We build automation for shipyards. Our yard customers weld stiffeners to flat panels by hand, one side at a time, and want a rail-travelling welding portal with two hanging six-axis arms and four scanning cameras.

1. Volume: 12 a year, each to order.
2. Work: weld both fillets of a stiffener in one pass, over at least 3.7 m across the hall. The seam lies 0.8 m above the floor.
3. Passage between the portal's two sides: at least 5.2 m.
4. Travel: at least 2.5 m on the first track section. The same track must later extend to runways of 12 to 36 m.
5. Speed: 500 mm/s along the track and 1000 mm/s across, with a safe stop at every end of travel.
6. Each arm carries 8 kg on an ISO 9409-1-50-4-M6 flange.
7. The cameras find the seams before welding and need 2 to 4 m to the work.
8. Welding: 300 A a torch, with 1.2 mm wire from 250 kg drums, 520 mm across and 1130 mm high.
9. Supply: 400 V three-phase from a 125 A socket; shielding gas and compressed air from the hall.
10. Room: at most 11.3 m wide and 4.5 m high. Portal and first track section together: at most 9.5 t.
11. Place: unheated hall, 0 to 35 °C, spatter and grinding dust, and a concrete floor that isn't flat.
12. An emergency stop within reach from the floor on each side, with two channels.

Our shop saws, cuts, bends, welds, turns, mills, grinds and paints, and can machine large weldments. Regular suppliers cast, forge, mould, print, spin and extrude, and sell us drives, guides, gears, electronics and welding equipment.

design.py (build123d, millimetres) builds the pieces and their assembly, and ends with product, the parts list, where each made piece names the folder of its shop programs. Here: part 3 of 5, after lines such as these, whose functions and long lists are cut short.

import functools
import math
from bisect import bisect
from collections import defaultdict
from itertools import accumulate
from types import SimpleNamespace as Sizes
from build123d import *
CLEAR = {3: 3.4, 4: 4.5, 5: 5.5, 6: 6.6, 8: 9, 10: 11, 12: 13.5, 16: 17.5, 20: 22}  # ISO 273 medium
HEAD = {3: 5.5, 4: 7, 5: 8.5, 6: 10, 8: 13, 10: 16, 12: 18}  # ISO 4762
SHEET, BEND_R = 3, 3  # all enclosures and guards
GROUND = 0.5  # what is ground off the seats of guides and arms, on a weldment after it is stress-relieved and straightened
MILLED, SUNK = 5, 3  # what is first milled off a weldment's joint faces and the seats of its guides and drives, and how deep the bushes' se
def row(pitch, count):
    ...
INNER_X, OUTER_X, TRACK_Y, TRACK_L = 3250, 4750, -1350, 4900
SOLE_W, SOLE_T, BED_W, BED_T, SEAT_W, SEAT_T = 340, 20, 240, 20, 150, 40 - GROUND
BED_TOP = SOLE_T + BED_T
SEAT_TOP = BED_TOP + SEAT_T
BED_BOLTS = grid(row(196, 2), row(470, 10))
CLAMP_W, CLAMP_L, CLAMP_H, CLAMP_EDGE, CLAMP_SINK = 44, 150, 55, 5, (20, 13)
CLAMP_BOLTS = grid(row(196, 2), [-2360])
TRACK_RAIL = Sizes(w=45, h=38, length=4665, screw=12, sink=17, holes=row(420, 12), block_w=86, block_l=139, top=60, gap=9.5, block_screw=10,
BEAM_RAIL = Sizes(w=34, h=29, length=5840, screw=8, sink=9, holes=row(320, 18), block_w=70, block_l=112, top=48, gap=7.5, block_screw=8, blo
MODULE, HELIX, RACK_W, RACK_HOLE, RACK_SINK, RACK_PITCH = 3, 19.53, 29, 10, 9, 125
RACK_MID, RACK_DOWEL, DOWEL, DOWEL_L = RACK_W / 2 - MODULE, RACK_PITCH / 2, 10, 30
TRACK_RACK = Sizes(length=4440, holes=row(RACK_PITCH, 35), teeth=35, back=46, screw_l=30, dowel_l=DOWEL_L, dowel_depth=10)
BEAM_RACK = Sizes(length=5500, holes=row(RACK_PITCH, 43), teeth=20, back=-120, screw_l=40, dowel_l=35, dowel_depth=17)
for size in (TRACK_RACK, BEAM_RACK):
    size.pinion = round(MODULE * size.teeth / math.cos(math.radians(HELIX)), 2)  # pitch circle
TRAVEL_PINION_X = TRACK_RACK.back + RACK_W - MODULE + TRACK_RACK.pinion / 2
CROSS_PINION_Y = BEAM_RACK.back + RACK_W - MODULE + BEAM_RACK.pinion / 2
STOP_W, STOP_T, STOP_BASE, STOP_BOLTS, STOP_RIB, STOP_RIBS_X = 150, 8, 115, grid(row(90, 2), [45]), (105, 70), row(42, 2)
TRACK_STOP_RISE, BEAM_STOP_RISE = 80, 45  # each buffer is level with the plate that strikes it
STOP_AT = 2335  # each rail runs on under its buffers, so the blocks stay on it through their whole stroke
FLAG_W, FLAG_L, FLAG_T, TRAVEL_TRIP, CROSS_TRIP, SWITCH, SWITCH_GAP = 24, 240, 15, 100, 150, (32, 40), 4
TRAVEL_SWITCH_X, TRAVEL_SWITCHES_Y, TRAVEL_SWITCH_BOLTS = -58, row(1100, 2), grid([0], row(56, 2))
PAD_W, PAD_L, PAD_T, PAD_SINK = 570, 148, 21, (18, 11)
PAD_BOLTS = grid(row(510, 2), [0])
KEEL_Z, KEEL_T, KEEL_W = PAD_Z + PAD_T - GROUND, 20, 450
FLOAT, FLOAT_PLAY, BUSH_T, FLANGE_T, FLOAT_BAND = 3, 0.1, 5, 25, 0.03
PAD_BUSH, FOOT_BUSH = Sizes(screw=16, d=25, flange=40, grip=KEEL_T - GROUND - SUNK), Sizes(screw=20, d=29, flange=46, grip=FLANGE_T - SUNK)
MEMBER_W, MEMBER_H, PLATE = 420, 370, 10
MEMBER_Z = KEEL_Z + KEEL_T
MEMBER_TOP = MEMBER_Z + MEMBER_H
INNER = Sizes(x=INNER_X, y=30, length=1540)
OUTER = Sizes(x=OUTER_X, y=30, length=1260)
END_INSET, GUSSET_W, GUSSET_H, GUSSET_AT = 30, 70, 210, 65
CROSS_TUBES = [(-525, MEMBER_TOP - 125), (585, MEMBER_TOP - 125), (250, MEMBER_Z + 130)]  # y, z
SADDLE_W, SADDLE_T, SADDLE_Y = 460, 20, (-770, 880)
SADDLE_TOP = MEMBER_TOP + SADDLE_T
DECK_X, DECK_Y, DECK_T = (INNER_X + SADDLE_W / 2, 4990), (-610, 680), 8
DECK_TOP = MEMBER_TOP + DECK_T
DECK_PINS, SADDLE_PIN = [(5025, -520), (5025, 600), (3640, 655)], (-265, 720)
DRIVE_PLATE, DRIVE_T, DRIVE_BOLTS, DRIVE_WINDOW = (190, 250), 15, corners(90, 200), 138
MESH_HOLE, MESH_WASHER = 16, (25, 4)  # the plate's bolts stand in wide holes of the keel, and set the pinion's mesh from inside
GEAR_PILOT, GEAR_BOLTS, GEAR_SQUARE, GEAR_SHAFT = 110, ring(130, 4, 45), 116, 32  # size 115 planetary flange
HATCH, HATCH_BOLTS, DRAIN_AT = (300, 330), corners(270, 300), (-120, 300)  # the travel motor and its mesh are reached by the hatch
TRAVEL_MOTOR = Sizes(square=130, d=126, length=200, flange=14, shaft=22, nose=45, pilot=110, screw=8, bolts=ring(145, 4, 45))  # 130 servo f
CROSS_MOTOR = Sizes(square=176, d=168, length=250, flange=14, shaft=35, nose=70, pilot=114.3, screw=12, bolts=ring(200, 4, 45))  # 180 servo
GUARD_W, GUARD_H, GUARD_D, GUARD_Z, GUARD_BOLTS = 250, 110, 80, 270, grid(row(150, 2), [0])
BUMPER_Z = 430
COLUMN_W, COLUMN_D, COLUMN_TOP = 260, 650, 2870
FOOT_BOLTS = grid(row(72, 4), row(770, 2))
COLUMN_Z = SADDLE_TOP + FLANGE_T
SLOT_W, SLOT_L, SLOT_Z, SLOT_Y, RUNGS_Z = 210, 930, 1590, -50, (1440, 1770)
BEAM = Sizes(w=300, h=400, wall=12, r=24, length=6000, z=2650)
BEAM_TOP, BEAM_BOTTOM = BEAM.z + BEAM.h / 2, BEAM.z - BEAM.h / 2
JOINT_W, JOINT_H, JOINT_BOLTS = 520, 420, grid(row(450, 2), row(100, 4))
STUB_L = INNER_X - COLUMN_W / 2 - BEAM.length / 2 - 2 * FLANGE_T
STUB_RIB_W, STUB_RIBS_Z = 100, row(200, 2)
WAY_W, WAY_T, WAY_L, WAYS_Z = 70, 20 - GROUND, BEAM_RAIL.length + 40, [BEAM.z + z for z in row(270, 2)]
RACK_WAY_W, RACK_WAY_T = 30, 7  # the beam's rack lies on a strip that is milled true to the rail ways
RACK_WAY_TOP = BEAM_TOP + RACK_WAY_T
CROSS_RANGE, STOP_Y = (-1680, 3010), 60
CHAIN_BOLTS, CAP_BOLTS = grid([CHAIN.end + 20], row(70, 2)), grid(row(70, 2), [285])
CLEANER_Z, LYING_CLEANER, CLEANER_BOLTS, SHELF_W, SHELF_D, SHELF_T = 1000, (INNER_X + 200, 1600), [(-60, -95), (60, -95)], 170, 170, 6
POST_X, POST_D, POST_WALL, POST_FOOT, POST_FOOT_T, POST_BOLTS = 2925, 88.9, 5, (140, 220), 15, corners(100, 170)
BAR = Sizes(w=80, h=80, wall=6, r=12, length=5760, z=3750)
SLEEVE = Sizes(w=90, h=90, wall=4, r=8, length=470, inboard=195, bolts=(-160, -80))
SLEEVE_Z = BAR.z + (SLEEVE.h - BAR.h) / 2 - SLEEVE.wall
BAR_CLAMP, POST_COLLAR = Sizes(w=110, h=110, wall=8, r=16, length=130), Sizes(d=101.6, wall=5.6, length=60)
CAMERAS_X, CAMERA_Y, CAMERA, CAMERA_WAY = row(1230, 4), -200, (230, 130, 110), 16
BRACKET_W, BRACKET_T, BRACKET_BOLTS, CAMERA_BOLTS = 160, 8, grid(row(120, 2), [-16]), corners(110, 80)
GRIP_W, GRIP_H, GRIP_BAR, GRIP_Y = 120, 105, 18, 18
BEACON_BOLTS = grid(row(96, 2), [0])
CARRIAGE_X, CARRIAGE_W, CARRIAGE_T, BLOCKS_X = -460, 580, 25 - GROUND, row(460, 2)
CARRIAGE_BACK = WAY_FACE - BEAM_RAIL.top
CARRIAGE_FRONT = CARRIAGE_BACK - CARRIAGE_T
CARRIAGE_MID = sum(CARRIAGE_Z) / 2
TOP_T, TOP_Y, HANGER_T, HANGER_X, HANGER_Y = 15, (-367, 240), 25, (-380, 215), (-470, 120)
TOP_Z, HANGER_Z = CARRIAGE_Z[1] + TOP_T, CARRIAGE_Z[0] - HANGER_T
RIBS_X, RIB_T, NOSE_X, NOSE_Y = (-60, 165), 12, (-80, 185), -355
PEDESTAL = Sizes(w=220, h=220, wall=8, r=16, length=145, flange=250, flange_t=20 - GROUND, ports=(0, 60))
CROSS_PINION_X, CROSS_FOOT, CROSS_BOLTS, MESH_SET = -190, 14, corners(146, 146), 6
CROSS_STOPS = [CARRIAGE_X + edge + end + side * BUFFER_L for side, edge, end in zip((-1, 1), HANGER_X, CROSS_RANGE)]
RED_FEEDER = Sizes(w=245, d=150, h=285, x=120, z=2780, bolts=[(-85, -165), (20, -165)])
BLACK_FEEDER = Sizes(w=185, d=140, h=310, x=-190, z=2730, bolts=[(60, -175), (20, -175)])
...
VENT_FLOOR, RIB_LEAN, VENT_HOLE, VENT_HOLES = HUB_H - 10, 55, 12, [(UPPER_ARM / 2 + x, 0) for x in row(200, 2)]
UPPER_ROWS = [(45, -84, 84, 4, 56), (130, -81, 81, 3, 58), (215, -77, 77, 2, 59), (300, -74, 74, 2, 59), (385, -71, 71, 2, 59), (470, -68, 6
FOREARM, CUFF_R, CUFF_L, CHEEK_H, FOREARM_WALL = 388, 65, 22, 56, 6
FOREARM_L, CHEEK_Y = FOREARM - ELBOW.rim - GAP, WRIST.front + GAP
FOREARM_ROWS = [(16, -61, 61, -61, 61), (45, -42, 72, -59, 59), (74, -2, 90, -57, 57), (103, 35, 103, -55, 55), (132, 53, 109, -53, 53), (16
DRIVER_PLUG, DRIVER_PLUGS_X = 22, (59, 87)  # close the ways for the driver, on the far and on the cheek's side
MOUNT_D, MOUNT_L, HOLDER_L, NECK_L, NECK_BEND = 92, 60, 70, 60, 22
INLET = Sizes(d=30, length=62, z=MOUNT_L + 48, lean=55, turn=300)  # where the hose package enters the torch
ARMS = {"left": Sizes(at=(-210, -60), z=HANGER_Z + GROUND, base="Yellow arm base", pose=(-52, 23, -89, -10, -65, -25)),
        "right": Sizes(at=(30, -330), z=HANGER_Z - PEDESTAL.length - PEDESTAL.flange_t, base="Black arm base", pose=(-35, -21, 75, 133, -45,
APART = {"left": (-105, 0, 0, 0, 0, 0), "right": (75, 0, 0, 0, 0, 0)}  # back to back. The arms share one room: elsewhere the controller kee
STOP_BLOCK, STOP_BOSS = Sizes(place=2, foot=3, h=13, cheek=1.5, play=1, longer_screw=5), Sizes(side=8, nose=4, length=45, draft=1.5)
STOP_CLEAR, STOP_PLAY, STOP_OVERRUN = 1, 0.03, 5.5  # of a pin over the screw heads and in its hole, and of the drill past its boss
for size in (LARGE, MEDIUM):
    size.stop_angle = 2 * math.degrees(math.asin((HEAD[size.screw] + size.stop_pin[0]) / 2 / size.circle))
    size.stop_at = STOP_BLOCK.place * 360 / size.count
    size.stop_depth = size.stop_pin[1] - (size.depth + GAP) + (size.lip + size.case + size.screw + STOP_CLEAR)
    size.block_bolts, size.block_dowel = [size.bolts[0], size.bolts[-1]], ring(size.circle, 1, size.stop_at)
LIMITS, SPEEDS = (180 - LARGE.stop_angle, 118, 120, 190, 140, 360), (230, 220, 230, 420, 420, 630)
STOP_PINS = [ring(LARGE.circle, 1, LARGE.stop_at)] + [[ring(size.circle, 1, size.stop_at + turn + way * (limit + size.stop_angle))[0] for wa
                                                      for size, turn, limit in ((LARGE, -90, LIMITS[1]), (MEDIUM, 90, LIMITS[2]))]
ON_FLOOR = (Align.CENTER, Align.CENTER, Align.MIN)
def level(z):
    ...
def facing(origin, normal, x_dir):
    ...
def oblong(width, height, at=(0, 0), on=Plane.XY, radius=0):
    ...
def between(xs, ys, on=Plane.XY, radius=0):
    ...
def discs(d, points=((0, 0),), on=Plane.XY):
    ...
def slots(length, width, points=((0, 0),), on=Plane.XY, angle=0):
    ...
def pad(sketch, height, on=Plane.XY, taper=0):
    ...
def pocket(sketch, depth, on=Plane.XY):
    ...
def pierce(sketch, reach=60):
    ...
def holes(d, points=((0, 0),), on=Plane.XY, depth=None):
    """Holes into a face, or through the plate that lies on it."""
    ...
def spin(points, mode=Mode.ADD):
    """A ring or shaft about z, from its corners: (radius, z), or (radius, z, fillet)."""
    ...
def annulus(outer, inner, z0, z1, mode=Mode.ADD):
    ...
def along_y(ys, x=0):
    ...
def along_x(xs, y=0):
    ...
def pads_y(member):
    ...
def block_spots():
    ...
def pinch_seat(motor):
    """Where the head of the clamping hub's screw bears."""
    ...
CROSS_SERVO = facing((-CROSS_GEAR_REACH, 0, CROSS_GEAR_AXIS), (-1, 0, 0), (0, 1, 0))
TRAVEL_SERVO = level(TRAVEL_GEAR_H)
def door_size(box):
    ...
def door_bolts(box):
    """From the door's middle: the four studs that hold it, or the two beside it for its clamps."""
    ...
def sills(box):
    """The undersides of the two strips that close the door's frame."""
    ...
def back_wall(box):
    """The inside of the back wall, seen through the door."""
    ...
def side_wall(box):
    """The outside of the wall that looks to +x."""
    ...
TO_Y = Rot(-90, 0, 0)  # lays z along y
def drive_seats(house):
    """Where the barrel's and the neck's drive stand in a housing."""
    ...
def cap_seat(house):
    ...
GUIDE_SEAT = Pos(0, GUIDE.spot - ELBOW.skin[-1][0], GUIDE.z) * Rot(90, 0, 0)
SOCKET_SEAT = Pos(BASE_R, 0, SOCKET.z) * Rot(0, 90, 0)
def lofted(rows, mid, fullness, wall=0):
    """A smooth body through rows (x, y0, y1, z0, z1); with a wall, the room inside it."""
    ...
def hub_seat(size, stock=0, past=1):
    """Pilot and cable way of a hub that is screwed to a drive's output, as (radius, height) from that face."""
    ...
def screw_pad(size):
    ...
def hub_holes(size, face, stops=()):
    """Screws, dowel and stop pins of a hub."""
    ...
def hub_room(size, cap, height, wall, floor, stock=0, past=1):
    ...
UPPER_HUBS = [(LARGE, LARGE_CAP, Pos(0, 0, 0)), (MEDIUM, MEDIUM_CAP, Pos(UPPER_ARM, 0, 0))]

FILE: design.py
@functools.cache
def upper_arm_skin(stock=0):
    with BuildPart() as skin:
        add(lofted(UPPER_ROWS, HUB_H / 2, 3.5))
        for size, cap, place in UPPER_HUBS:
            with BuildPart(mode=Mode.PRIVATE) as hub:
                draft = (HUB_H / 2 + stock) / 30
                spin([(0, -stock), (cap.r - draft, -stock), (cap.r, HUB_H / 2), (cap.r - draft, HUB_H + stock), (0, HUB_H + stock)])
            add(place * Rot(0, 0, 180 if size is LARGE else 0) * hub.part)
    return skin.part


def stop_boss(size, floor, at):
    """Stands round the stop pin at that place of a hub's floor, and runs out into the wall."""
    width, length, skirt = size.stop_pin[0] + 2 * STOP_BOSS.side, STOP_BOSS.length, 2 * CORE_R + 1
    middle, foot = [((size.circle - size.stop_pin[0] + length) / 2 - STOP_BOSS.nose, 0)], floor - 0.5
    with BuildPart() as boss:
        pad(slots(length + skirt, width + skirt, middle, level(foot)), -CORE_R)
        pad(slots(length, width, middle, level(foot)), size.stop_depth - foot, taper=STOP_BOSS.draft)
        _, root, top = boss.faces().filter_by(Plane.XY).sort_by(Axis.Z)
        fillet(root.inner_wires()[0].edges() + top.edges(), CORE_R)
    return Rot(0, 0, math.degrees(math.atan2(at[1], at[0]))) * boss.part


def slot_rib():
    """Lies under the upper arm's slot and gives it a floor, so that the section stays closed against twist"""
    with BuildPart() as rib:
        pad(slots(VENT[0] + ARM_WALL, VENT[1] + ARM_WALL, [(UPPER_ARM / 2, 0)], level(VENT_FLOOR - ARM_WALL)), 2 * ARM_WALL, taper=-RIB_LEAN)
        fillet(rib.edges().group_by(Axis.Z)[0], CORE_R)
    return rib.part


@functools.cache
def upper_arm_room(stock=0, past=1):
    ribs = [slot_rib(), *[place * stop_boss(size, HUB_FLOOR, at) for (size, cap, place), stops in zip(UPPER_HUBS, STOP_PINS[1:]) for at in stops]]
    with BuildPart() as room:
        add(lofted(UPPER_ROWS, HUB_H / 2, 3.5, ARM_WALL + 0.5) - [place * Cylinder(screw_pad(size) + 10, 200, mode=Mode.PRIVATE) for size, cap, place in UPPER_HUBS])
        for size, cap, place in UPPER_HUBS:
            add(place * hub_room(size, cap, HUB_H, ARM_WALL, HUB_FLOOR, stock, past))
        add(ribs, mode=Mode.SUBTRACT)
    return room.part


def make_upper_arm():
    """x runs from the shoulder to the elbow; z = 0 faces both drives."""
    with BuildPart() as part:
        add(upper_arm_skin())
        add(upper_arm_room(), mode=Mode.SUBTRACT)
        for (size, cap, place), stops in zip(UPPER_HUBS, STOP_PINS[1:]):
            hub_holes(size, Plane(place), stops)
            holes(4, cap.bolts, Plane(place).offset(HUB_H), CAP_LIP + 3)
        pocket(slots(*VENT, [(UPPER_ARM / 2, 0)], level(HUB_H)), HUB_H - VENT_FLOOR)
        holes(VENT_HOLE, VENT_HOLES, level(VENT_FLOOR), ARM_WALL)
    return part.part


def make_slot_seal():
    """Closes the slot, through whose holes the upper arm's cables are guided in; it is drawn as wide as it is free."""
    with BuildPart() as part:
        pad(slots(VENT[0] + 3, VENT[1] + 3, [(UPPER_ARM / 2, 0)], level(VENT_FLOOR)), 8)
    return part.part


def make_driver_plug():
    with BuildPart() as part:
        extrude(discs(DRIVER_WAY + 0.6), amount=DRIVER_PLUG / 2, both=True)
        fillet(part.edges().filter_by(GeomType.CIRCLE), 2)
    return part.part


CUFF = Rot(0, 90, 0)  # the forearm's hub on the roll drive
CHEEK = Pos(FOREARM_L, CHEEK_Y, 0) * TO_Y  # its hub on the bend drive


@functools.cache
def forearm_skin(stock=0):
    with BuildPart() as skin:
        add(lofted(FOREARM_ROWS, 0, 2.1))
        with Locations(CUFF * Pos(0, 0, -stock)):
            Cylinder(CUFF_R, CUFF_L + stock, align=ON_FLOOR)
        with Locations(CHEEK * Pos(0, 0, -stock)):
            Cylinder(SMALL_CAP.r, CHEEK_H + 2 * stock, align=ON_FLOOR)
    return skin.part


@functools.cache
def forearm_room(stock=0, past=1):
    with BuildPart() as way:
        spin(hub_seat(SMALL, stock, past)[:-1] + [(SMALL.way / 2 - stock, CUFF_L), (0, CUFF_L)])
    with BuildPart() as room:
        add(lofted(FOREARM_ROWS, 0, 2.1, FOREARM_WALL) - CHEEK * Cylinder(screw_pad(SMALL) + 6, 200, mode=Mode.PRIVATE))
        add(CUFF * way.part)
        add(CHEEK * hub_room(SMALL, SMALL_CAP, CHEEK_H, FOREARM_WALL - 1, FOREARM_WALL + 2, stock, past))
    return room.part


def make_forearm():
    """x runs from the roll drive to the wrist, beside which it ends in a cheek."""
    with BuildPart() as part:
        add(forearm_skin())
        add(forearm_room(), mode=Mode.SUBTRACT)
        for place in (CUFF, CHEEK):
            hub_holes(SMALL, Plane(place))
        holes(DRIVER_WAY, SMALL.out_bolts, Plane(CUFF).offset(SMALL.seat + 125), 125)  # ways for the driver
        holes(4, SMALL_CAP.bolts, Plane(CHEEK).offset(CHEEK_H), CAP_LIP + 3)
    return part.part

def base_skin(stock=0):
    """Hub and flange; with stock, as they are cast."""
    under, waist = BASE_H - BASE_T, BASE_R + BASE_H / 15
    with BuildPart() as skin:
        pad(oblong(BASE_SQUARE, BASE_SQUARE, on=level(under - STOCK), radius=BASE_CORNER), BASE_T + STOCK + stock, taper=2)
        spin([(0, -stock), (BASE_R - stock / 12, -stock), (waist, under - STOCK), (0, under - STOCK)])
        fillet([e for e in skin.edges().filter_by(GeomType.CIRCLE) if abs(e.radius - waist) < 0.01], 4)
        if not stock:
            annulus(2 * BASE_SQUARE, BASE_COLLAR, 0, under, Mode.SUBTRACT)
    return skin.part


def base_room(stock=0, past=1):
    floor = LARGE.seat + STOCK
    boss = stop_boss(LARGE, floor, STOP_PINS[0][0])
    with BuildPart() as room:
        spin([(0, floor), (BASE_INSIDE, floor, 6), (BASE_MOUTH, BASE_H + STOCK), (BASE_MOUTH, BASE_H + STOCK + past), (0, BASE_H + STOCK + past)])
        add(boss, mode=Mode.SUBTRACT)
        if not stock:
            spin(hub_seat(LARGE) + [(BASE_FLOOR, LARGE.seat), (BASE_FLOOR + STOCK, floor), (0, floor)])
    return room.part


def make_arm_base():
    """z = 0 faces the first drive; the square flange is bolted to the carriage."""
    with BuildPart() as part:
        add(base_skin())
        add(base_room(), mode=Mode.SUBTRACT)
        hub_holes(LARGE, Plane.XY, STOP_PINS[0])
        with Locations((*STOP_PINS[0][0], LARGE.stop_depth + STOP_OVERRUN)):  # the stop pin's hole ends in the wall, in the drill's point
            Cone((LARGE.stop_pin[0] + STOP_PLAY) / 2, 0, 0.3 * LARGE.stop_pin[0], align=ON_FLOOR, mode=Mode.SUBTRACT)
        holes(CLEAR[16], BASE_BOLTS, level(BASE_H))
        holes(DOWEL, BASE_DOWELS, level(BASE_H))
        holes(SOCKET.d + 2, on=Plane(SOCKET_SEAT).offset(10), depth=10)
        holes(SOCKET.thread, on=Plane(SOCKET_SEAT), depth=SOCKET.depth)
    return part.part


def make_cap(cap):
    r = cap.r - 3
    with BuildPart() as part:
        spin([(0, 0), (r, 0), (r - 1, cap.h - 3, 9), (r / 3, cap.h), (0, cap.h)])
        spin([(0, 0), (cap.mouth, 0), (cap.mouth - 2, cap.h - 3 - CAP_WALL), (r / 3, cap.h - CAP_WALL), (0, cap.h - CAP_WALL)], Mode.SUBTRACT)
        annulus(r / 2 + 3, r / 2, cap.h - 1, cap.h, Mode.SUBTRACT)
        holes(CLEAR[4], cap.bolts)
        holes(8.5, cap.bolts, level(cap.h), cap.h - CAP_SEAT)
    return part.part


def make_torch_mount():
    """A sprung collision mount; z = 0 lies on the tool flange, whose recess centres it and whose dowel clocks it."""
    with BuildPart() as part:
        spin([(10, 0), (32, 0), (34, 14), (MOUNT_D / 2, 24), (MOUNT_D / 2, MOUNT_L - 5), (MOUNT_D / 2 - 5, MOUNT_L), (12, MOUNT_L), (12, MOUNT_L - 22), (10, MOUNT_L - 22)])
        holes(CLEAR[6], SMALL.out_bolts, level(MOUNT_L), MOUNT_L)
        holes(11, SMALL.out_bolts, level(MOUNT_L), MOUNT_L - SMALL.seat + PILOT)
        annulus(FLANGE_RECESS - 0.03, 20, 1 - FLANGE_DEPTH, 0)
        holes(ROLL.hub_pin[0], ROLL.hub_dowel, level(ROLL.hub_pin[1] / 2 + 1), ROLL.hub_pin[1] / 2 + 1)
    return part.part


def make_seam_sensor():
    with BuildPart() as part:
        pad(between((-38, 38), (30, MOUNT_D / 2 + 26), level(24), 8), MOUNT_L - 29)
        pierce(discs(MOUNT_D), 200)
    return part.part


HOSE_INLET = Rot(0, 0, INLET.turn) * Pos(0, 0, INLET.z) * Rot(0, 180 - INLET.lean, 0)


def make_torch_holder():
    with BuildPart() as part:
        spin([(0, MOUNT_L - 18), (12, MOUNT_L - 18), (12, MOUNT_L), (32, MOUNT_L), (32, MOUNT_L + 50), (22, MOUNT_L + HOLDER_L), (0, MOUNT_L + HOLDER_L)])
        pad(discs(INLET.d, on=Plane(HOSE_INLET)), INLET.length, Plane(HOSE_INLET))
    return part.part


NOZZLE = Pos(0, 0, MOUNT_L + HOLDER_L + NECK_L / 2) * Rot(0, NECK_BEND, 0)


def make_torch_neck():
    start = MOUNT_L + HOLDER_L
    with BuildPart() as part:
        with BuildLine():
            FilletPolyline((0, 0, start), NOZZLE.position, (NOZZLE * Pos(0, 0, NECK_L / 2)).position, radius=60)
        with BuildSketch(level(start)):
            Circle(11)
        sweep()
        on = Plane(NOZZLE).offset(NECK_L / 2)
        pad(discs(28, on=on), NECK_L, on, taper=3)  # gas nozzle
        holes(15, on=on.offset(NECK_L), depth=12)
    return part.part


# ---------------------------------------------------------------- screws


def make_lock_nut():
    """ISO 7040 M5"""
    with BuildPart() as part:
        with BuildSketch():
            RegularPolygon(4, 6, major_radius=False)
        extrude(amount=4.7)
        pad(discs(7.5), 6.2)
        holes(5)
    return part.part


def make_dowel(d, length):
    """ISO 2338, or hardened to ISO 8734; m6"""
    with BuildPart() as part:
        pad(discs(d), length)
        chamfer(part.edges().filter_by(GeomType.CIRCLE), d / 10)
    return part.part


def make_screw(standard, d, length):
    with BuildPart() as part:
        pad(discs(d), length if standard == "STUD" else -length)
        if standard == "ISO4017":
            flats, high = {10: (16, 6.4), 12: (18, 7.5), 16: (24, 10), 20: (30, 12.5)}[d]
            with BuildSketch():
                RegularPolygon(flats / 2, 6, major_radius=False)
            extrude(amount=high)
        elif standard != "STUD":
            head, high = (HEAD[d], d) if standard == "ISO4762" else ({5: 9.5, 6: 10.5, 8: 14}[d], 0.55 * d)
            spin([(0, 0), (head / 2, 0), (head / 2, high * (0.9 if standard == "ISO4762" else 0.3)), (head * (0.44 if standard == "ISO4762" else 0.26), high), (0, high)])
            with BuildSketch(level(high)):
                RegularPolygon(0.4 * d if standard == "ISO4762" else 0.3 * d, 6, major_radius=False)
            extrude(amount=-high / 2, mode=Mode.SUBTRACT)
    return part.part


# ---------------------------------------------------------------- layout: where each copy stands, and in what order it goes in

PLACES, BODIES, JOINS, JOINTS, COUPLES, DRIVES, STOPS, TOOLS, SCREWS = defaultdict(list), defaultdict(list, ground=[]), [], [], [], [], [], [], {}
DOWELS, BOWS = {}, {}
UP, DOWN, FRONT, BACK = (0, 0, 1), (0, 0, -1), (0, -1, 0), (0, 1, 0)
SIDES = {"left": -1, "right": 1}


def put(piece, place, body):
    PLACES[piece].append(place)
    BODIES[body].append(name := f"{piece}-{len(PLACES[piece])}")
    return name


def xyz(vector):
    return [round(v, 6) for v in vector]


def normal(place, sign=1):
    return xyz(Plane(place).z_dir * sign)


def step(copies, way=UP, travel=100):
    return {"put": [copies] if isinstance(copies, str) else list(copies), "from": list(way), "travel": travel}


def group(name, steps, way=UP, travel=100):
    return [{"group": name, "steps": [{"put": steps[0]["put"]}, *steps[1:]]}, step("@" + name, way, travel)]


def join(how, copy, *others):
    JOINS.extend([copy, other, how] for other in others)
    return copy


def screws(kind, d, length, face, points, body, aside=None, lift=20):
    """Screws whose heads lie on that face; aside is the way that they come in under what stands over them."""
    name = f"{kind} M{d}x{length}"
    SCREWS[name] = ({"Screw": "ISO4762", "Bolt": "ISO4017", "Button screw": "ISO7380"}[kind], d, length)
    heads = [put(name, face * Pos(x, y), body) for x, y in points]
    return {"put": heads, "path": [normal(face, length + lift), xyz(aside)]} if aside else step(heads, normal(face), length + 5)


def dowels(d, length, depth, face, points, host, body, how="press"):
    """Dowels that are driven so deep into that face of their host."""
    DOWELS[name := f"Dowel {d}x{length}"] = d, length
    return step([join(how, put(name, face * Pos(x, y, -depth), body), host) for x, y in points], normal(face), length + 15)


def float_bolts(piece, bush, length, face, points, aside):
    """Bushes and bolts of a floating plate; that face lies under their flanges."""
    bushes = [put(piece, face * Pos(x, y, -bush.grip), "portal") for x, y in points]
    return [{"put": bushes, "path": [normal(face, bush.grip + 20), xyz(aside)]}, screws("Bolt", bush.screw, length, over(face, FLOAT_PLAY + BUSH_T), points, "portal", aside)]


def front(x, y, z):
    """A plate that looks to -y."""
    return Pos(x, y, z) * Rot(90, 0, 0)


def sideways(s, x, y, z):
    """A plate that grows outward from |x|, with its own x along the tracks."""
    return Location(facing((x if s > 0 else -x - PLATE, y, z), (1, 0, 0), (0, 1, 0)))


def plan(s, x, y, z, t):
    """A level plate, turned over for the left side."""
    return Pos(x, y, z) if s > 0 else Pos(-x, y, z + t) * Rot(0, 180, 0)


def turned(s, x, y, z):
    return Pos(s * x, y, z) * Rot(0, 0, 90 - 90 * s)


def over(place, z):
    return place * Pos(0, 0, z)


def under(place, z=0):
    return place * Pos(0, 0, z) * Rot(0, 180, 0)


def hinge(name, on, moves, place, **more):
    JOINTS.append({"name": name, "type": "hinge", "on": on, "moves": moves, "at": xyz(place.position), "axis": normal(place), **more})


def end_stop(kind, rib, rise, place, body):
    """Ribbed angle, buffer and bolts; gives the steps and the buffer."""
    seat = place * front(0, 0, rise)
    angle, buffer = put(kind, place, body), put("Buffer", seat, body)
    ribs = [join("weld", put(rib, place * sideways(1, x - PLATE / 2, 0, 0), body), angle) for x in STOP_RIBS_X]
    steps = [*group(angle, [step(angle), step(ribs, normal(place))], normal(place)), screws("Bolt", 12, 20, over(place, STOP_T), STOP_BOLTS, body)]
    return [*steps, step(buffer, normal(place)), screws("Screw", 10, 20, under(seat, -STOP_T), [(0, 0)], body)], buffer


def flag_from(contact, way, trip):
    """The middle of a flag, from where its switch stands when the buffer is met."""
    return contact + way * (FLAG_L / 2 - trip)


def lay_rack(piece, rack, seat, host, body):
    copy = put(piece, seat, body)
    return [step(copy), screws("Screw", 8, rack.screw_l, over(seat, RACK_W - RACK_SINK), along_y(rack.holes, RACK_MID), body), dowels(DOWEL, rack.dowel_l, rack.dowel_depth, seat, [(RACK_MID, RACK_DOWEL)], host, body)], copy


def lay_track(s, member):
    place = turned(s, member.x, TRACK_Y, 0)
    straight, rail = Pos(s * member.x, TRACK_Y, 0), TRACK_RAIL
    made = Sizes(sole=put("Sole plate", straight, "ground"), pads=[])
    bar = put("Rack seat" if member is INNER else "Rail seat", over(place, BED_TOP), "ground")
    steps = [step(made.sole), step(put("Track bed", over(straight, SOLE_T), "ground")), screws("Bolt", 12, 35, over(straight, BED_TOP), BED_BOLTS, "ground"), step(bar)]
    if member is INNER:
        flags = [flag_from(member.y + y + reach, way, TRAVEL_TRIP) for way, y, reach in zip((-1, 1), TRAVEL_SWITCHES_Y, TRAVEL_RANGE)]
        steps.append(step([join("weld", put("Track flag", Pos(s * (member.x + TRAVEL_SWITCH_X), y, SEAT_TOP), "ground"), bar) for y in flags]))
    blocks = [Pos(s * member.x, member.y + y, SEAT_TOP) for y in pads_y(member)]
    steps += [step(put("Track rail", over(place, SEAT_TOP), "ground")), screws("Screw", 12, 80, over(place, SEAT_TOP + rail.h - rail.sink), along_y(rail.holes), "ground")]
    if member is INNER:
        more, made.rack = lay_rack("Track rack", TRACK_RACK, place * Pos(TRACK_RACK.back, 0, SEAT_TOP), bar, "ground")
        steps += more
    steps += [step(put("Track block", block, "portal"), BACK, 2000) for block in blocks]
    for block in blocks:
        made.pads.append(put("Block pad", over(block, rail.top), "portal"))
        steps += [step(made.pads[-1]), screws("Screw", 10, 25, over(block, rail.top + PAD_T - PAD_SINK[1]), rail.block_holes, "portal")]
    for end, pad_copy, reach in zip((-1, 1), made.pads, TRAVEL_RANGE):
        more, buffer = end_stop("End stop", "Stop rib", TRACK_STOP_RISE, straight * turned(end, 0, end * STOP_AT, SEAT_TOP), "ground")
        steps += more
        if member is INNER:
            STOPS.append({"joint": "travel", "at": reach, "between": [pad_copy, buffer]})
    steps += [step([put("End clamp", straight * Pos(x, y, BED_TOP), "ground") for x, y in CLAMP_BOLTS]), screws("Screw", 12, 55, over(straight, BED_TOP + CLAMP_H - CLAMP_SINK[1]), CLAMP_BOLTS, "ground")]
    return steps, made


def geared_servo(axis, label, kind, size, place, flange, rack, pinion_d, ratio, turn, body):
    """Reducer, pinion and servo of a linear axis; gives the steps and the motor's two parts."""
    pinion_body, rotor_body, reach = f"{label} pinion", f"{label} rotor", place.position.Z - (SEAT_TOP if kind == "Travel" else RACK_WAY_TOP) - 2
    motor = place * Location(flange)
    case, output = put(f"{kind} reducer", place, body), put(f"{kind} reducer output", place, pinion_body)
    sun, pinion = put(f"{kind} reducer input", motor, rotor_body), put(f"{kind} pinion", over(place, -reach), pinion_body)
    servo, rotor = [put(f"{kind} servo {part}", motor, body) for part in ("case", "brake", "encoder")], put(f"{kind} servo rotor", motor, rotor_body)
    join("press", pinion, output)
    join("clamp", sun, rotor)
    hinge(pinion_body, body, pinion_body, place)
    hinge(rotor_body, body, rotor_body, motor)
    COUPLES.append({"follows": pinion_body, "drive": axis, "ratio": turn * 360 / (math.pi * pinion_d), "between": [pinion, rack], "unit": True})
    COUPLES.append({"follows": rotor_body, "drive": pinion_body, "ratio": ratio, "between": [sun, output], "unit": True})
    steps = [step([case, output, sun]), step(pinion, DOWN, 40), step([*servo, rotor], normal(motor), 80), screws("Screw", size.screw, 30, over(motor, size.flange), size.bolts, body),
             {**screws("Screw", 6, 16, motor * pinch_seat(size), [(0, 0)], rotor_body), "travel": 110}]
    return steps, [servo[0], rotor]


def weld_member(s, member):
    middle, half = MEMBER_Z + MEMBER_H / 2, MEMBER_W / 2
    keel = put("Inner keel" if member is INNER else "Outer keel", turned(s, member.x, member.y, KEEL_Z), "portal")
    kinds = ("Inner cheek", "Cable cheek") if member is INNER else ("Outer cheek", "Outer cheek")
    cheeks = [join("weld", put(kind, sideways(s, x, member.y, middle), "portal"), keel) for kind, x in zip(kinds, (member.x - half, member.x + half - PLATE))]
    reach = member.length / 2 - END_INSET
    ends = [join("weld", put(kind, front(s * member.x, member.y + y, middle), "portal"), keel, *cheeks)
            for kind, y in (("Member front" if member is INNER else "Member end", PLATE - reach), ("Member end", reach))]
    gussets = [join("weld", put("Gusset", turned(s * way, way * (member.x + way * half), member.y + y - math.copysign(GUSSET_AT, y), MEMBER_Z) * front(0, PLATE / 2, 0), "portal"), keel, cheek)
               for y in pads_y(member) for way, cheek in zip((-1, 1), cheeks)]
    return [step(keel), step(cheeks), step(ends, UP, 400), step(gussets, UP, 400)], cheeks, ends


def lay_bogie(side, s, rack):
    steps, inner, inner_ends = weld_member(s, INNER)
    saddle = join("weld", put("Saddle", plan(s, INNER_X, 0, MEMBER_TOP, SADDLE_T), "portal"), *inner, *inner_ends)
    outer_steps, outer, outer_ends = weld_member(s, OUTER)
    tubes = [join("weld", put("Cross tube", Pos(s * (INNER_X + OUTER_X) / 2, y, z), "portal"), inner[1], outer[0]) for y, z in CROSS_TUBES]
    deck = join("weld", put("Deck", plan(s, 0, 0, MEMBER_TOP, DECK_T), "portal"), *outer, *outer_ends, *tubes[:2])
    tray = join("weld", put("Tray", Pos(s * SOURCE_AT[0], SOURCE_AT[1], DECK_TOP), "portal"), deck)
    hoop = join("weld", put("Drum ring", Pos(s * DRUM_AT[0], DRUM_AT[1], DECK_TOP), "portal"), deck)
    tow = join("weld", put("Tow plate", Pos(s * RUNWAY_X, TOW_Y, SHEET + ROLLING_H), "portal"), tubes[1])
    steps += [step(saddle), step(tubes, (s, 0, 0), 150), *group(f"{side} outer member", outer_steps, (s, 0, 0), 150), step(deck), step([tray, hoop]), step(tow, BACK)]
    pins = [("Short pin", DECK_PINS[0], DECK_TOP), ("Tall pin", DECK_PINS[1], DECK_TOP), ("Short pin", DECK_PINS[2], DECK_TOP)]
    pins += [("Tall pin", (INNER_X + SADDLE_PIN[0], SADDLE_PIN[1]), SADDLE_TOP)] if s > 0 else []
    for kind, (x, y), z in pins:
        steps += [step(put(kind, Pos(s * x, y, z), "portal")), screws("Bolt", 12, 30 if z == DECK_TOP else 40, under(Pos(s * x, y, MEMBER_TOP)), [(0, 0)], "portal")]
    nose = INNER.y - INNER.length / 2 + END_INSET
    guard = front(s * INNER_X, nose, GUARD_Z)
    steps += [step(put("Guard", guard, "portal"), FRONT), screws("Screw", 8, 12, over(guard, SHEET), GUARD_BOLTS, "portal"), step(put("Bumper", front(s * INNER_X, nose, BUMPER_Z), "portal"), FRONT)]
    seat = turned(s, INNER_X + TRAVEL_PINION_X, INNER.y, KEEL_Z)
    drive, motor = geared_servo("travel", f"{side} travel", "Travel", TRAVEL_MOTOR, seat, TRAVEL_SERVO, rack, TRACK_RACK.pinion, 35, s, "portal")
    plate = [step(put("Drive plate", over(seat, -DRIVE_T), "portal"), DOWN), screws("Screw", 8, 30, under(seat, -DRIVE_T), GEAR_BOLTS, "portal")]
    steps += group(f"{side} travel drive", [drive[0], *plate, *drive[1:]], DOWN, 420)
    washers, inboard = [put("Mesh washer", seat * Pos(x, y, KEEL_T), "portal") for x, y in DRIVE_BOLTS], (-s * 500, 0, 0)
    steps += [{"put": washers, "path": [[0, 0, 130], list(inboard)]}, screws("Bolt", 10, 40, over(seat, KEEL_T + MESH_WASHER[1]), DRIVE_BOLTS, "portal", inboard, 100)]
    steps += bolt_on(["Hatch"], Location(facing((s * (INNER_X - MEMBER_W / 2), INNER.y, MEMBER_Z + MEMBER_H / 2), (-s, 0, 0), BACK)), HATCH_BOLTS, "portal", 6, 12, SHEET, "Button screw")
    for y in TRAVEL_SWITCHES_Y:
        steps += bolt_on(["Travel switch"], under(Pos(s * (INNER_X + TRAVEL_SWITCH_X), INNER.y + y, KEEL_Z)), TRAVEL_SWITCH_BOLTS, "portal", 4, 16, 10)
    bolts = [screws("Bolt", 16, 40, Pos(s * INNER_X, INNER.y + y, MEMBER_Z), PAD_BOLTS, "portal", (0, math.copysign(400, y), 0)) for y in pads_y(INNER)]
    for y in pads_y(OUTER):
        bolts += float_bolts("Pad bush", PAD_BUSH, 45, Pos(s * OUTER_X, OUTER.y + y, MEMBER_Z - SUNK), PAD_BOLTS, (0, math.copysign(400, y), 0))
    return group(f"{side} bogie", steps, UP, 200) + bolts, motor


def lay_column(side, s):
    x, half, axis = s * INNER_X, COLUMN_W / 2, (s, 0, 0)
    foot = put("Column foot" if s < 0 else "Floating foot", Pos(x, 0, SADDLE_TOP), "portal")
    inner = join("weld", put("Inner side", sideways(s, INNER_X - half, 0, COLUMN_Z), "portal"), foot)
    faces = [join("weld", put("Column face", front(x, y, COLUMN_Z), "portal"), foot, inner) for y in (PLATE - COLUMN_D / 2, COLUMN_D / 2)]
    webs = [join("weld", put("Diaphragm", Pos(x, 0, z), "portal"), inner, *faces) for z in (1000, BEAM_BOTTOM)]
    steps = [step(foot), step(inner), step(faces, axis, 300), step(webs, axis, 300)]
    if s < 0:
        steps.append(step([join("weld", put("Rung", sideways(s, INNER_X + half - 45, 0, z), "portal"), *faces) for z in RUNGS_Z], axis))
    outer = join("weld", put("Slotted side" if s < 0 else "Column side", sideways(s, INNER_X + half - PLATE, 0, COLUMN_Z), "portal"), foot, *faces)
    cap = join("weld", put("Column cap", Pos(x, 0, COLUMN_TOP - PLATE), "portal"), inner, outer, *faces)
    middle, inward = s * (INNER_X - half - STUB_L / 2), (-s, 0, 0)
    stub = join("weld", put("Stub", Pos(middle, 0, BEAM.z), "portal"), inner)
    flange = join("weld", put("Stub flange", joint_face(s, 2 * FLANGE_T), "portal"), stub)
    ribs = [join("weld", put("Stub rib", Pos(middle, y, BEAM.z + z - PLATE / 2), "portal"), inner, flange) for y in row(BEAM.w + STUB_RIB_W, 2) for z in STUB_RIBS_Z]
    shelf = join("weld", put("Cleaner shelf", cleaner_place(s) if s < 0 else under(cleaner_place(s), -SHELF_T), "portal"), inner if s < 0 else faces[1])
    steps += [step(outer, axis), step(cap), step(stub, inward), step(flange, inward), step(ribs[:2], FRONT, 150), step(ribs[2:], BACK, 150), step(shelf, inward if s < 0 else BACK)]
    steps, top = group(f"{side} column", steps), Pos(x, 0, COLUMN_Z)
    for points, way in ((FOOT_BOLTS[0::2], (0, -600, 0)), (FOOT_BOLTS[1::2], (0, 600, 0))):
        steps += [screws("Bolt", 20, 45, top, points, "portal", way)] if s < 0 else float_bolts("Foot bush", FOOT_BUSH, 50, over(top, FOOT_BUSH.grip - FLANGE_T), points, way)
    return steps


def joint_face(s, out):
    """Looks toward mid-span, so far outside the beam's end."""
    return Location(facing((s * (BEAM.length / 2 + out), 0, BEAM.z), (-s, 0, 0), (0, 1, 0)))


def cleaner_place(s):
    """The left cleaner stands inboard of its column; the right one lies behind its column, where the right arm reaches it"""
    return Pos(COLUMN_W / 2 - INNER_X, 200, CLEANER_Z) * Rot(0, 0, 90) if s < 0 else Location(facing((LYING_CLEANER[0], COLUMN_D / 2, LYING_CLEANER[1]), (-1, 0, 0), DOWN))


def lay_beam():
    beam, rail = put("Beam", Pos(0, 0, BEAM.z), "portal"), BEAM_RAIL
    steps = [step(beam), *[step(join("weld", put("Beam flange", joint_face(s, FLANGE_T), "portal"), beam), (s, 0, 0)) for s in (-1, 1)]]
    ways = [Location(facing((0, -BEAM.w / 2, z), FRONT, UP)) for z in WAYS_Z]
    arms = [("Trough arm", x) for x in TROUGH_ARMS] + [("Chain arm", CHAIN_BOLTS[0][0])]
    arms = [join("weld", put(piece, Pos(x, BEAM.w / 2, TROUGH.z - TROUGH.arm_t), "portal"), beam) for piece, x in arms]
    troughs = [join("weld", put("Trough", Pos(x, TROUGH.y, TROUGH.z), "portal"), *arms[2 * k:2 * k + 2]) for k, x in enumerate(TROUGHS_X)]
    steps += [step([join("weld", put("Rail way", way, "portal"), beam) for way in ways], FRONT), step(arms, BACK), step(troughs)]
    strip = Pos(0, BEAM_RACK.back, BEAM_TOP) * Rot(0, 0, 90)
    steps.append(step(join("weld", put("Rack way", strip, "portal"), beam)))
    flags = [Pos(flag_from(CARRIAGE_X + x + reach, way, CROSS_TRIP), y, BEAM_BOTTOM - FLAG_T) * Rot(0, 0, 90) for way, (x, y), reach in zip((-1, 1), SWITCHES_AT, CROSS_RANGE)]
    steps.append(step([join("weld", put("Beam flag", place, "portal"), beam) for place in flags], DOWN))
    for way in ways:
        blocks = [put("Beam block", Pos(CARRIAGE_X + x, 0, 0) * over(way, WAY_T), "carriage") for x in BLOCKS_X]
        steps += [step([put("Beam rail", over(way, WAY_T), "portal"), *blocks], FRONT), screws("Screw", 8, 35, over(way, WAY_T + rail.h - rail.sink), along_y(rail.holes), "portal")]
    more, rack = lay_rack("Beam rack", BEAM_RACK, over(strip, RACK_WAY_T), beam, "portal")
    steps += more + [push_in("Beam bush", Location(facing((BEAM_WAY_X, BEAM.w / 2, z), BACK, UP)), beam, "portal") for z in BEAM_WAYS_Z]
    for s, x, reach in zip((-1, 1), CROSS_STOPS, CROSS_RANGE):
        more, buffer = end_stop("Beam stop", "Beam stop rib", BEAM_STOP_RISE, Location(facing((x, STOP_Y, BEAM_BOTTOM), DOWN, (0, s, 0))), "portal")
        steps += more
        STOPS.append({"joint": "cross", "at": reach, "between": ["Hanger-1", buffer]})
    return [*group("beam", steps, UP, 600), *[screws("Bolt", 20, 50, joint_face(s, 0), JOINT_BOLTS, "portal") for s in (-1, 1)]], rack


def bolt_on(pieces, place, points, body, d=8, length=16, foot=8, kind="Screw"):
    """A unit that is screwed down by its foot."""
    return [step([put(piece, place, body) for piece in pieces], normal(place)), screws(kind, d, length, over(place, foot), points, body)]


def push_in(piece, place, host, body):
    """A bush or connector that is pressed into a hole."""
    return step(join("press", put(piece, place, body), host), normal(place), 20)


def lock_nuts(face, points, body):
    return step([put("Lock nut", face * Pos(x, y), body) for x, y in points], normal(face), 12)


def on_studs(sheet, body, fittings, travel=150):
    """Gives the steps that press studs into a sheet, and those that fit each (pieces, place, points, foot) on them."""
    pressed, fitted = [], []
    for pieces, place, points, foot in fittings:
        length = 16 if foot <= SHEET else 20
        SCREWS[stud := f"Stud M5x{length}"] = ("STUD", 5, length)
        pressed.append(step([join("press", put(stud, place * Pos(x, y, -SHEET), body), sheet) for x, y in points], normal(place, -1), length))
        if pieces:
            fitted += [step([put(piece, place, body) for piece in pieces], normal(place), travel), lock_nuts(over(place, foot), points, body)]
    return pressed, fitted


def earth_lug(place):
    return ["Earth lug"], place, [(0, 0)], LUG_T


def door_seat(box, place):
    """The inside of the shut door, at its middle."""
    return place * front(0, -box.d / 2 - box.fit.gap, sum(box.door) / 2)


def hang_door(label, box, place, shell, door, body):
    """Two friction hinges and two clamps; a cabinet's switch shaft keeps its shut door from lifting. Gives the steps at the shell, at the door, and once it hangs."""
    lift, swings = row(door_size(box)[1] - 300, 2), f"{label} door"
    seats = [place * Pos(HINGED.inset - HINGE.out - box.w / 2, -box.d / 2 - HINGE.out, sum(box.door) / 2 + z) for z in lift]
    pins, eyes = [join("weld", put("Hinge pin", seat, body), shell) for seat in seats], [join("weld", put("Hinge eye", seat, swings), door) for seat in seats]
    clamps, opened = [], {}
    for k, (x, y) in enumerate(door_bolts(box)):
        seat, name = door_seat(box, place) * Pos(x, y, -HINGED.gap), f"{label} clamp {k + 1}"
        post, wing = put("Clamp post", seat, body), put("Clamp wing", seat, name)
        hinge(name, body, name, seat, holds_by=[wing, post])
        clamps.append(step([post, wing], normal(seat), 30))
        opened[name] = 90
    hinge(swings, body, swings, under(seats[0]), range=[0, HINGE.opens], after=opened, lifts_off=box is DUCT, holds_by=[eyes[0], pins[0]])
    STOPS.append({"joint": swings, "at": HINGE.opens, "between": [door, pins[0]]})
    return step(pins, normal(door_seat(box, place))), step(eyes, normal(door_seat(box, place))), clamps


def enclosure(name, box, place, body, floor_screw=12, on_shell=(), on_roof=(), on_door=(), through_door=(), label=None):
    """Welds it, screws it down and fits it out; gives these steps, and those that shut its door."""
    floor, seat, hinged = put(f"{name} floor", place, body), door_seat(box, place), box.fit is HINGED
    shell, leaf = join("weld", put("Main shell" if box is MAIN else f"{name} shell", place, body), floor), f"{label} door" if hinged else body
    door = put(f"{name} door", seat, leaf)
    studs, fitted = on_studs(shell, body, [*on_shell, ([], over(seat, -box.fit.gap), door_bolts(box), SHEET)], 450 if name == "Cabinet" else 150)
    bench, at_door, last = [step(floor), step(shell), *studs], [step(door)], [] if hinged else [lock_nuts(over(seat, SHEET), door_bolts(box), body)]
    if hinged:
        pins, eyes, last = hang_door(label, box, place, shell, door, body)
        bench, at_door = [*bench, pins], [*at_door, eyes]
    if box.fit.gasket:
        bench.append(step([join("weld", put(f"{name} sill", place * front(0, SHEET - box.d / 2, z), body), shell) for z in sills(box)], normal(seat), 20))
        at_door.append(step(join("glue", put(f"{name} gasket", seat, leaf), door), normal(seat, -1), 20))
    if box is not DUCT:
        roof = join("weld", put(f"{name} roof", over(place, box.h - SHEET), body), shell)
        studs, more = on_studs(roof, body, on_roof)
        bench, fitted = [*bench, step(roof), *studs], fitted + more
    if name == "Cabinet":
        bench.append(push_in("Floor bush", over(place, SHEET), floor, body))
    if box is JUNCTION:
        walls = [Location(facing((0, box.d / 2, GLAND_Z), BACK, UP)), Location(facing((-box.w / 2, 0, GLAND_Z), (-1, 0, 0), UP))]
        bench += [push_in("Wall bush", place * wall, shell, body) for wall in walls] + [push_in("Roof bush", place * Pos(x, y, box.h), roof, body) for x, y in ROOF_WAYS]
    steps = [*group(shell, bench, UP, 900 if box is RACK else 100), screws("Screw", 8, floor_screw, over(place, SHEET), box.bolts, body, Plane(place).y_dir * -500 if name == "Cabinet" else None, 90)]
    (studs, more), (late_studs, late) = on_studs(door, leaf, on_door), on_studs(door, leaf, through_door, 40)
    hang = group(door, [*at_door, *studs, *late_studs, *more], normal(seat))
    if hinged:
        hang[-1] = {"put": hang[-1]["put"], "path": [[0, 0, HINGE.pin_l + 2], normal(seat, 100)]}
    return steps + fitted, [*hang, *last, *late]

def lay_carriage(rack):
    body, middle = "carriage", Pos(CARRIAGE_X, 0, 0)
    face, nose, top, belly = middle * front(0, CARRIAGE_BACK, CARRIAGE_MID), middle * front(0, NOSE_Y - RIB_T, 0), middle * Pos(0, 0, TOP_Z), middle * Pos(0, 0, HANGER_Z)
    hanger = put("Hanger", belly, body)
    plate = join("weld", put("Carriage plate", face, body), hanger)
    ribs = [join("weld", put("Carriage rib", middle * sideways(1, x - RIB_T / 2, (CARRIAGE_FRONT + NOSE_Y) / 2, CARRIAGE_MID), body), plate, hanger) for x in RIBS_X]
    shelf = join("weld", put("Carriage top", over(top, -TOP_T), body), plate, *ribs)
    cover = join("weld", put("Nose plate", middle * front(0, NOSE_Y, CARRIAGE_MID), body), hanger, *ribs)
    column = middle * Pos(*ARMS["right"].at, ARMS["right"].z)
    tube = join("weld", put("Pedestal", over(column, PEDESTAL.flange_t), body), hanger)
    flange = join("weld", put("Pedestal flange", column, body), tube)
    frame = [step(hanger), step(plate), step(ribs), step(shelf), step(cover, FRONT), step(tube, DOWN), step(flange, DOWN)]
    for arm, host in zip(ARMS.values(), (hanger, flange)):
        frame.append(dowels(DOWEL, DOWEL_L, DOWEL_L / 2, middle * Pos(*arm.at, arm.z) * Rot(180, 0, 0), BASE_DOWELS, host, body))
    for at in SWITCHES_AT:
        frame += [step(put("Cross switch", belly * Pos(*at, HANGER_T), body)), screws("Screw", 4, 30, under(belly * Pos(*at), GROUND), SWITCH_BOLTS, body)]
    steps = group("carriage frame", frame, FRONT, 600)
    steps.append(screws("Screw", 8, 35, over(face, CARRIAGE_T), block_spots(), body))
    seat = top * Pos(CROSS_PINION_X, CROSS_PINION_Y)
    drive, motor = geared_servo("cross", "cross", "Cross", CROSS_MOTOR, seat, CROSS_SERVO, rack, BEAM_RACK.pinion, 7, -1, body)
    steps += [*group("cross drive", drive), screws("Screw", 8, 25, over(seat, CROSS_FOOT), CROSS_BOLTS, body)]
    box = top * Pos(*JUNCTION.at)
    terminals = ["Terminal block"], under(box * Location(side_wall(JUNCTION)) * Pos(0, TERMINALS_Z), -SHEET), TERMINAL_BOLTS, 3
    fixed, door = enclosure("Junction", JUNCTION, box, body, 16, [terminals, earth_lug(box * Location(back_wall(JUNCTION)) * Pos(*JUNCTION_EARTH))])
    wall = box * Location(back_wall(JUNCTION)) * Pos(0, BOARD_Z)
    steps += [*fixed, step([put("Spacer", wall * Pos(*at), body) for at in BOARD_HOLES], FRONT, 150), step(put("Brake board", over(wall, BOARD_RISE), body), FRONT, 150),
              screws("Screw", 3, 16, over(wall, BOARD_RISE + BOARD_T), BOARD_HOLES, body), *door]
    steps += bolt_on(["Valve block"], top * Pos(*VALVE_AT), VALVE_BOLTS, body, length=20) + bolt_on(["Wire booster"], top * Pos(*BOOSTER_AT), BOOSTER_BOLTS, body, length=20)
    steps += bolt_on(["Oiler"], top * Pos(*OILER_AT), OILER_BOLTS, body, length=20) + bolt_on(["Gas filter", "Filter bowl"], under(belly * Pos(*FILTER_AT)), FILTER_BOLTS, body, length=20)
    steps += bolt_on(["Red feeder", "Feeder panel"], nose * Pos(RED_FEEDER.x, RED_FEEDER.z), RED_FEEDER.bolts, body, length=20)
    join("glue", "Feeder panel-1", "Red feeder-1")  # the feeder is sold with its panel fitted
    steps += bolt_on(["Black feeder"], middle * front(BLACK_FEEDER.x, CARRIAGE_FRONT, BLACK_FEEDER.z), BLACK_FEEDER.bolts, body, length=20)
    steps += bolt_on(["Stop box", "Stop button"], nose * Pos(*STOP_BOX), STOP_BOX_BOLTS, body, 5, 16)
    DRIVES.append({"joint": "cross", "by": motor, "rated": 1880, "peak": 5600, "speed": 1000, "brake": True})  # 9.5 N m x 7 x 0.9 on a radius of 31.8
    return steps


def drive_piece(size, part):
    return f"{size.gears if part.startswith('gear') else size.name} {part}"


def lay_drive(joint, size, seat, output, house, link, housing):
    """One cartridge, built on the bench and screwed into its housing; gives the steps and the copies that turn each other."""
    rotor, out, back = f"{joint} rotor", normal(seat), normal(seat, -1)
    still = {part: put(drive_piece(size, part), seat, house) for part in ("can", "bearing outer", "stator", "brake", "encoder head", "gear case")}
    fast = {part: put(drive_piece(size, part), seat, rotor) for part in ("shaft", "bearing inner", "rotor", "brake disc", "encoder ring", "gear input")}
    slow = put(drive_piece(size, "gear output"), output, link)
    join("press", still["can"], still["bearing outer"])
    join("glue", still["can"], still["stator"])
    join("press", fast["shaft"], fast["bearing inner"], fast["gear input"])
    join("glue", fast["shaft"], fast["rotor"], fast["brake disc"], fast["encoder ring"])
    steps = [step(still["can"]), step([still["bearing outer"], fast["bearing inner"]], back, 20), step(still["stator"], out, 70),
             *group(rotor, [step(fast["shaft"]), step(fast["rotor"], back, 100)], out, 110), step([still["brake"], fast["brake disc"]], back, 40),
             step(fast["encoder ring"], back, 20), step(still["encoder head"], back, 20), screws("Screw", size.back_screw, size.back_l, under(seat, size.end_z), size.back_bolts, house),
             step([still["gear case"], slow, fast["gear input"]], out, 130)]
    hinge(rotor, house, rotor, seat)
    heads, block = over(seat, size.lip + size.case), None
    raised = size.bolts[STOP_BLOCK.place - 1:STOP_BLOCK.place + 1] if size in (LARGE, MEDIUM) else []
    steps = [dowels(*size.case_pin, seat, size.case_dowel, housing, house), *group(f"{joint} drive", steps, out, 160),
             screws("Screw", size.screw, size.screw_l, heads, [at for at in size.bolts if at not in raised], house)]
    if raised:
        block = put(f"{size.name} stop block", heads * Rot(0, 0, size.stop_at), house)
        steps += [dowels(*size.block_pin, size.block_pin[1] - STOP_BLOCK.h, heads, size.block_dowel, still["gear case"], house), step(block, out, 30),
                  screws("Button screw", size.screw, size.screw_l + STOP_BLOCK.longer_screw, over(heads, STOP_BLOCK.foot), raised, house)]
    return steps, Sizes(motor=[still["stator"], fast["rotor"]], input=fast["gear input"], case=still["gear case"], output=slow, stop=block)


def arm_frames(arm, pose=None):
    """Where the links of one arm stand."""
    a1, a2, a3, a4, a5, a6 = pose or arm.pose
    f = Sizes(base=Pos(CARRIAGE_X + arm.at[0], arm.at[1], arm.z - BASE_H))
    f.shoulder = f.base * Pos(0, 0, -GAP - SHOULDER.rim) * Rot(0, 0, 180 + a1)
    swung = f.shoulder * Rot(0, -a2, 0)
    f.upper = swung * Location(facing((0, SHOULDER.front + GAP, 0), BACK, DOWN))
    f.elbow = swung * Pos(0, 0, -UPPER_ARM) * Rot(0, 180 - a3, 0)
    rolled = f.elbow * Rot(0, 0, a4)
    f.forearm = rolled * Location(facing((0, 0, ELBOW.rim + GAP), (-1, 0, 0), UP))
    f.wrist = rolled * Pos(0, 0, FOREARM) * Rot(0, a5, 0)
    f.torch = f.wrist * Pos(0, 0, WRIST.rim + PROUD) * Rot(0, 0, a6)
    return f


def arms_to(poses):
    return {f"{side} J{k + 1}": to - drawn for side, pose in poses.items() for k, (to, drawn) in enumerate(zip(pose, ARMS[side].pose))}


def lay_arm(side, arm):
    f = arm_frames(arm)
    links = ["carriage"] + [f"{side} {link}" for link in ("shoulder", "upper arm", "elbow", "forearm", "wrist", "torch")]
    seats = [frame * seat for frame, house, turn in ((f.shoulder, SHOULDER, -1), (f.elbow, ELBOW, 1), (f.wrist, WRIST, 1)) for seat in drive_seats(house)[::turn]]
    hubs = [f.base, f.upper, f.upper * Pos(UPPER_ARM, 0), f.forearm * CUFF, f.forearm * CHEEK, over(f.torch, -PILOT)]
    sizes, signs = (LARGE, LARGE, MEDIUM, SMALL, SMALL, ROLL), (1, -1, -1, 1, 1, 1)
    castings = [put(piece, frame, link) for piece, frame, link in zip((arm.base, "Shoulder", "Upper arm", "Elbow", "Forearm", "Wrist"), (f.base, f.shoulder, f.upper, f.elbow, f.forearm, f.wrist), links)]
    torch = [put(piece, f.torch, links[6]) for piece in ("Torch mount", "Seam sensor", "Torch holder", "Torch neck")]
    drives, ties, stops, hub_pins = [], [], [], []
    for k, (size, seat, hub, sign) in enumerate(zip(sizes, seats, hubs, signs)):
        joint, house_moves = f"{side} J{k + 1}", k % 2 == 0
        house, link = (links[k + 1], links[k]) if house_moves else (links[k], links[k + 1])
        others = {name: angle for name, angle in arms_to(APART).items() if name != joint}
        hinge(joint, links[k], links[k + 1], over(seat, size.depth) * Rot(90 - 90 * sign, 0, 0), range=[-LIMITS[k] - arm.pose[k], LIMITS[k] - arm.pose[k]], after=others)
        steps, unit = lay_drive(joint, size, seat, over(hub, PILOT - size.top_z), house, link, castings[k + 1 if house_moves else k])
        COUPLES.append({"follows": f"{joint} rotor", "drive": joint, "ratio": size.ratio * sign * (1 if house_moves else -1), "between": [unit.input, unit.case if house_moves else unit.output], "unit": True})
        DRIVES.append({"joint": joint, "by": unit.motor, "rated": size.rated, "peak": size.peak, "speed": SPEEDS[k], "brake": True})
        drives.append(steps)
        ties.append([step(put(f"{size.name} load ring", over(hub, size.seat), link), normal(hub), 70)] if size.ring else [])
        ties[k].append(screws("Screw", size.out_screw, size.out_l, over(hub, size.seat + size.ring), size.out_bolts, link))
        host, face = [*castings, torch[0]][k if house_moves else k + 1], hub * Rot(180, 0, 0)
        hub_pins.append(dowels(*size.hub_pin, size.hub_pin[1] / 2, over(face, -PILOT), size.hub_dowel, host, link))
        if k < len(STOP_PINS):
            stops.append(dowels(*size.stop_pin, size.stop_depth, face, [(x, -y) for x, y in STOP_PINS[k]], host, link, "glue"))
            pins = stops[k]["put"][::-1 if house_moves else 1]
            STOPS.extend({"joint": joint, "at": way * LIMITS[k] - arm.pose[k], "between": [pin, unit.stop]} for way, pin in ((-1, pins[0]), (1, pins[-1])))

    def cap(piece, size, place, body):
        return bolt_on([piece], place, size.bolts, body, 4, 12, CAP_SEAT)

    def housing(house, frame, cover, k):
        return [step(castings[k + 1]), *drives[k], *drives[k + 1], *cap(cover, house.cap, frame * cap_seat(house), links[k + 1])]

    socket, guide = f.base * SOCKET_SEAT, f.elbow * GUIDE_SEAT
    base = [step(castings[0]), stops[0], hub_pins[0], step(put("Arm connector", socket, "carriage"), normal(socket), 30)]
    upper = [step(castings[2]), *stops[1:], *hub_pins[1:3], push_in("Slot seal", f.upper, castings[2], links[2])]
    elbow = [*housing(ELBOW, f.elbow, "Medium cap", 2), step(put("Hose guide", guide, links[3]), normal(guide), 30)]
    plugs = [push_in("Driver plug", f.forearm * CUFF * Pos(x, y, DRIVER_PLUGS_X[y > 0]), castings[4], links[4]) for x, y in SMALL.out_bolts]
    steps = housing(SHOULDER, f.shoulder, "Large cap", 0)
    steps += [*group(castings[0], base), *ties[0], *group(links[2], upper, normal(f.upper), 30), *ties[1]]
    steps += [*group(links[3], elbow, normal(f.upper, -1), 30), *ties[2]]
    steps += cap("Large cap", LARGE_CAP, over(hubs[1], HUB_H), links[2]) + cap("Medium cap", MEDIUM_CAP, over(hubs[2], HUB_H), links[2])
    steps += [*group(links[4], [step(castings[4]), *hub_pins[3:5]], normal(hubs[3]), 30), *ties[3], *plugs]
    steps += [*group(links[5], housing(WRIST, f.wrist, "Wrist cap", 4), normal(hubs[4], -1), 150), *ties[4], *cap("Cheek cap", SMALL_CAP, over(hubs[4], CHEEK_H), links[4])]
    steps += [*group(links[6], [step(torch[:2]), hub_pins[5]], normal(f.torch), 30), *ties[5], step(torch[2:], normal(f.torch), 30)]
    TOOLS.append({"on": torch[0], "at": xyz(over(f.torch, MOUNT_L).position), "payload_kg": 8})
    return [*group(f"{side} arm", steps, DOWN, 80), *[screws("Bolt", 16, 40, under(f.base, BASE_H - BASE_T), [(x, y)], "carriage", (-4 * x, 0, 0) if side == "left" else None) for x, y in BASE_BOLTS]]


def lay_camera_bar():
    body, posts = "portal", []
    bar = put("Camera bar", Pos(0, 0, BAR.z), body)
    steps = [step(bar), *[push_in("Bar bush", front(x, -BAR.w / 2, BAR.z), bar, body) for x in CAMERAS_X]]
    for side, s in SIDES.items():
        base, head = turned(s, POST_X, 0, BEAM_TOP), turned(s, POST_X, 0, SLEEVE_Z)
        foot = put("Post foot", base, body)
        post = join("weld", put("Post", over(base, POST_FOOT_T), body), foot)
        ribs = [join("weld", put("Post rib", base * Rot(0, 0, turn) * front(POST_D / 2, BRACKET_T / 2, POST_FOOT_T), body), foot, post) for turn in (90, 270)]
        sleeve = join("weld", put("Sleeve", head, body), post)
        plug = join("press", put("Tube plug", head * Location(Plane.YZ.offset(SLEEVE.length - SLEEVE.inboard)), body), sleeve)
        collar = join("weld", put("Post collar", over(head, -SLEEVE.h / 2 - POST_COLLAR.length), body), sleeve)
        mouth = over(head, (BAR_CLAMP.h - SLEEVE.h) / 2 - BAR_CLAMP.wall)
        clamp = join("weld", put("Bar clamp", mouth, body), sleeve)
        steps += group(f"{side} post", [step(foot), step(post), step(ribs), step(collar), step(sleeve), step(clamp, (-s, 0, 0), 150), step(plug, (s, 0, 0), 30)], (s, 0, 0), 200)
        steps += [screws("Screw", 6, 20, mouth * Pos(0, 0, -BAR_CLAMP.h / 2) * Rot(180, 0, 0), along_x(SLEEVE.bolts), body)]
        steps += bolt_on(["Beacon base", "Beacon lens", "Beacon sounder"], over(head, SLEEVE.h / 2), BEACON_BOLTS, body, 4, 10, 6)
        posts.append(screws("Bolt", 12, 30, over(base, POST_FOOT_T), POST_BOLTS, body))
    for k, x in enumerate(CAMERAS_X):
        place = Pos(x, 0, BAR.z + BAR.h / 2)
        bracket, eye = put("Camera bracket", place, body), place * Pos(0, CAMERA_Y, 0)
        grip = join("weld", put("Grip", place * front(0, GRIP_Y + BRACKET_T, BRACKET_T), body), bracket)
        camera = [put("Camera", eye, body), put("Camera lens", over(eye, -CAMERA[2]), body)]
        steps += group(f"camera {k + 1}", [step(bracket), step(grip), step(camera, DOWN), screws("Screw", 6, 16, over(eye, BRACKET_T), CAMERA_BOLTS, body)], UP, 200)
        steps.append(screws("Screw", 6, 16, over(place, BRACKET_T), BRACKET_BOLTS, body))
    return [*group("camera bar", steps), *posts]


def cabinet_place(s):
    return Pos(s * CABINET.at[0], CABINET.at[1], DECK_TOP) * Rot(0, 0, 180)


def cabinet_label(s):
    return f"{'left' if s < 0 else 'right'} cabinet"


def earth_places(s):
    """The lugs on a cabinet's wall, inside its door and under the deck."""
    place = cabinet_place(s)
    return place * Location(back_wall(CABINET)) * Pos(*WALL_EARTH), under(door_seat(CABINET, place) * Pos(*DOOR_EARTH)), under(Pos(s * DECK_EARTH[0], DECK_EARTH[1], MEMBER_TOP)) * Rot(0, 0, -90 * s)
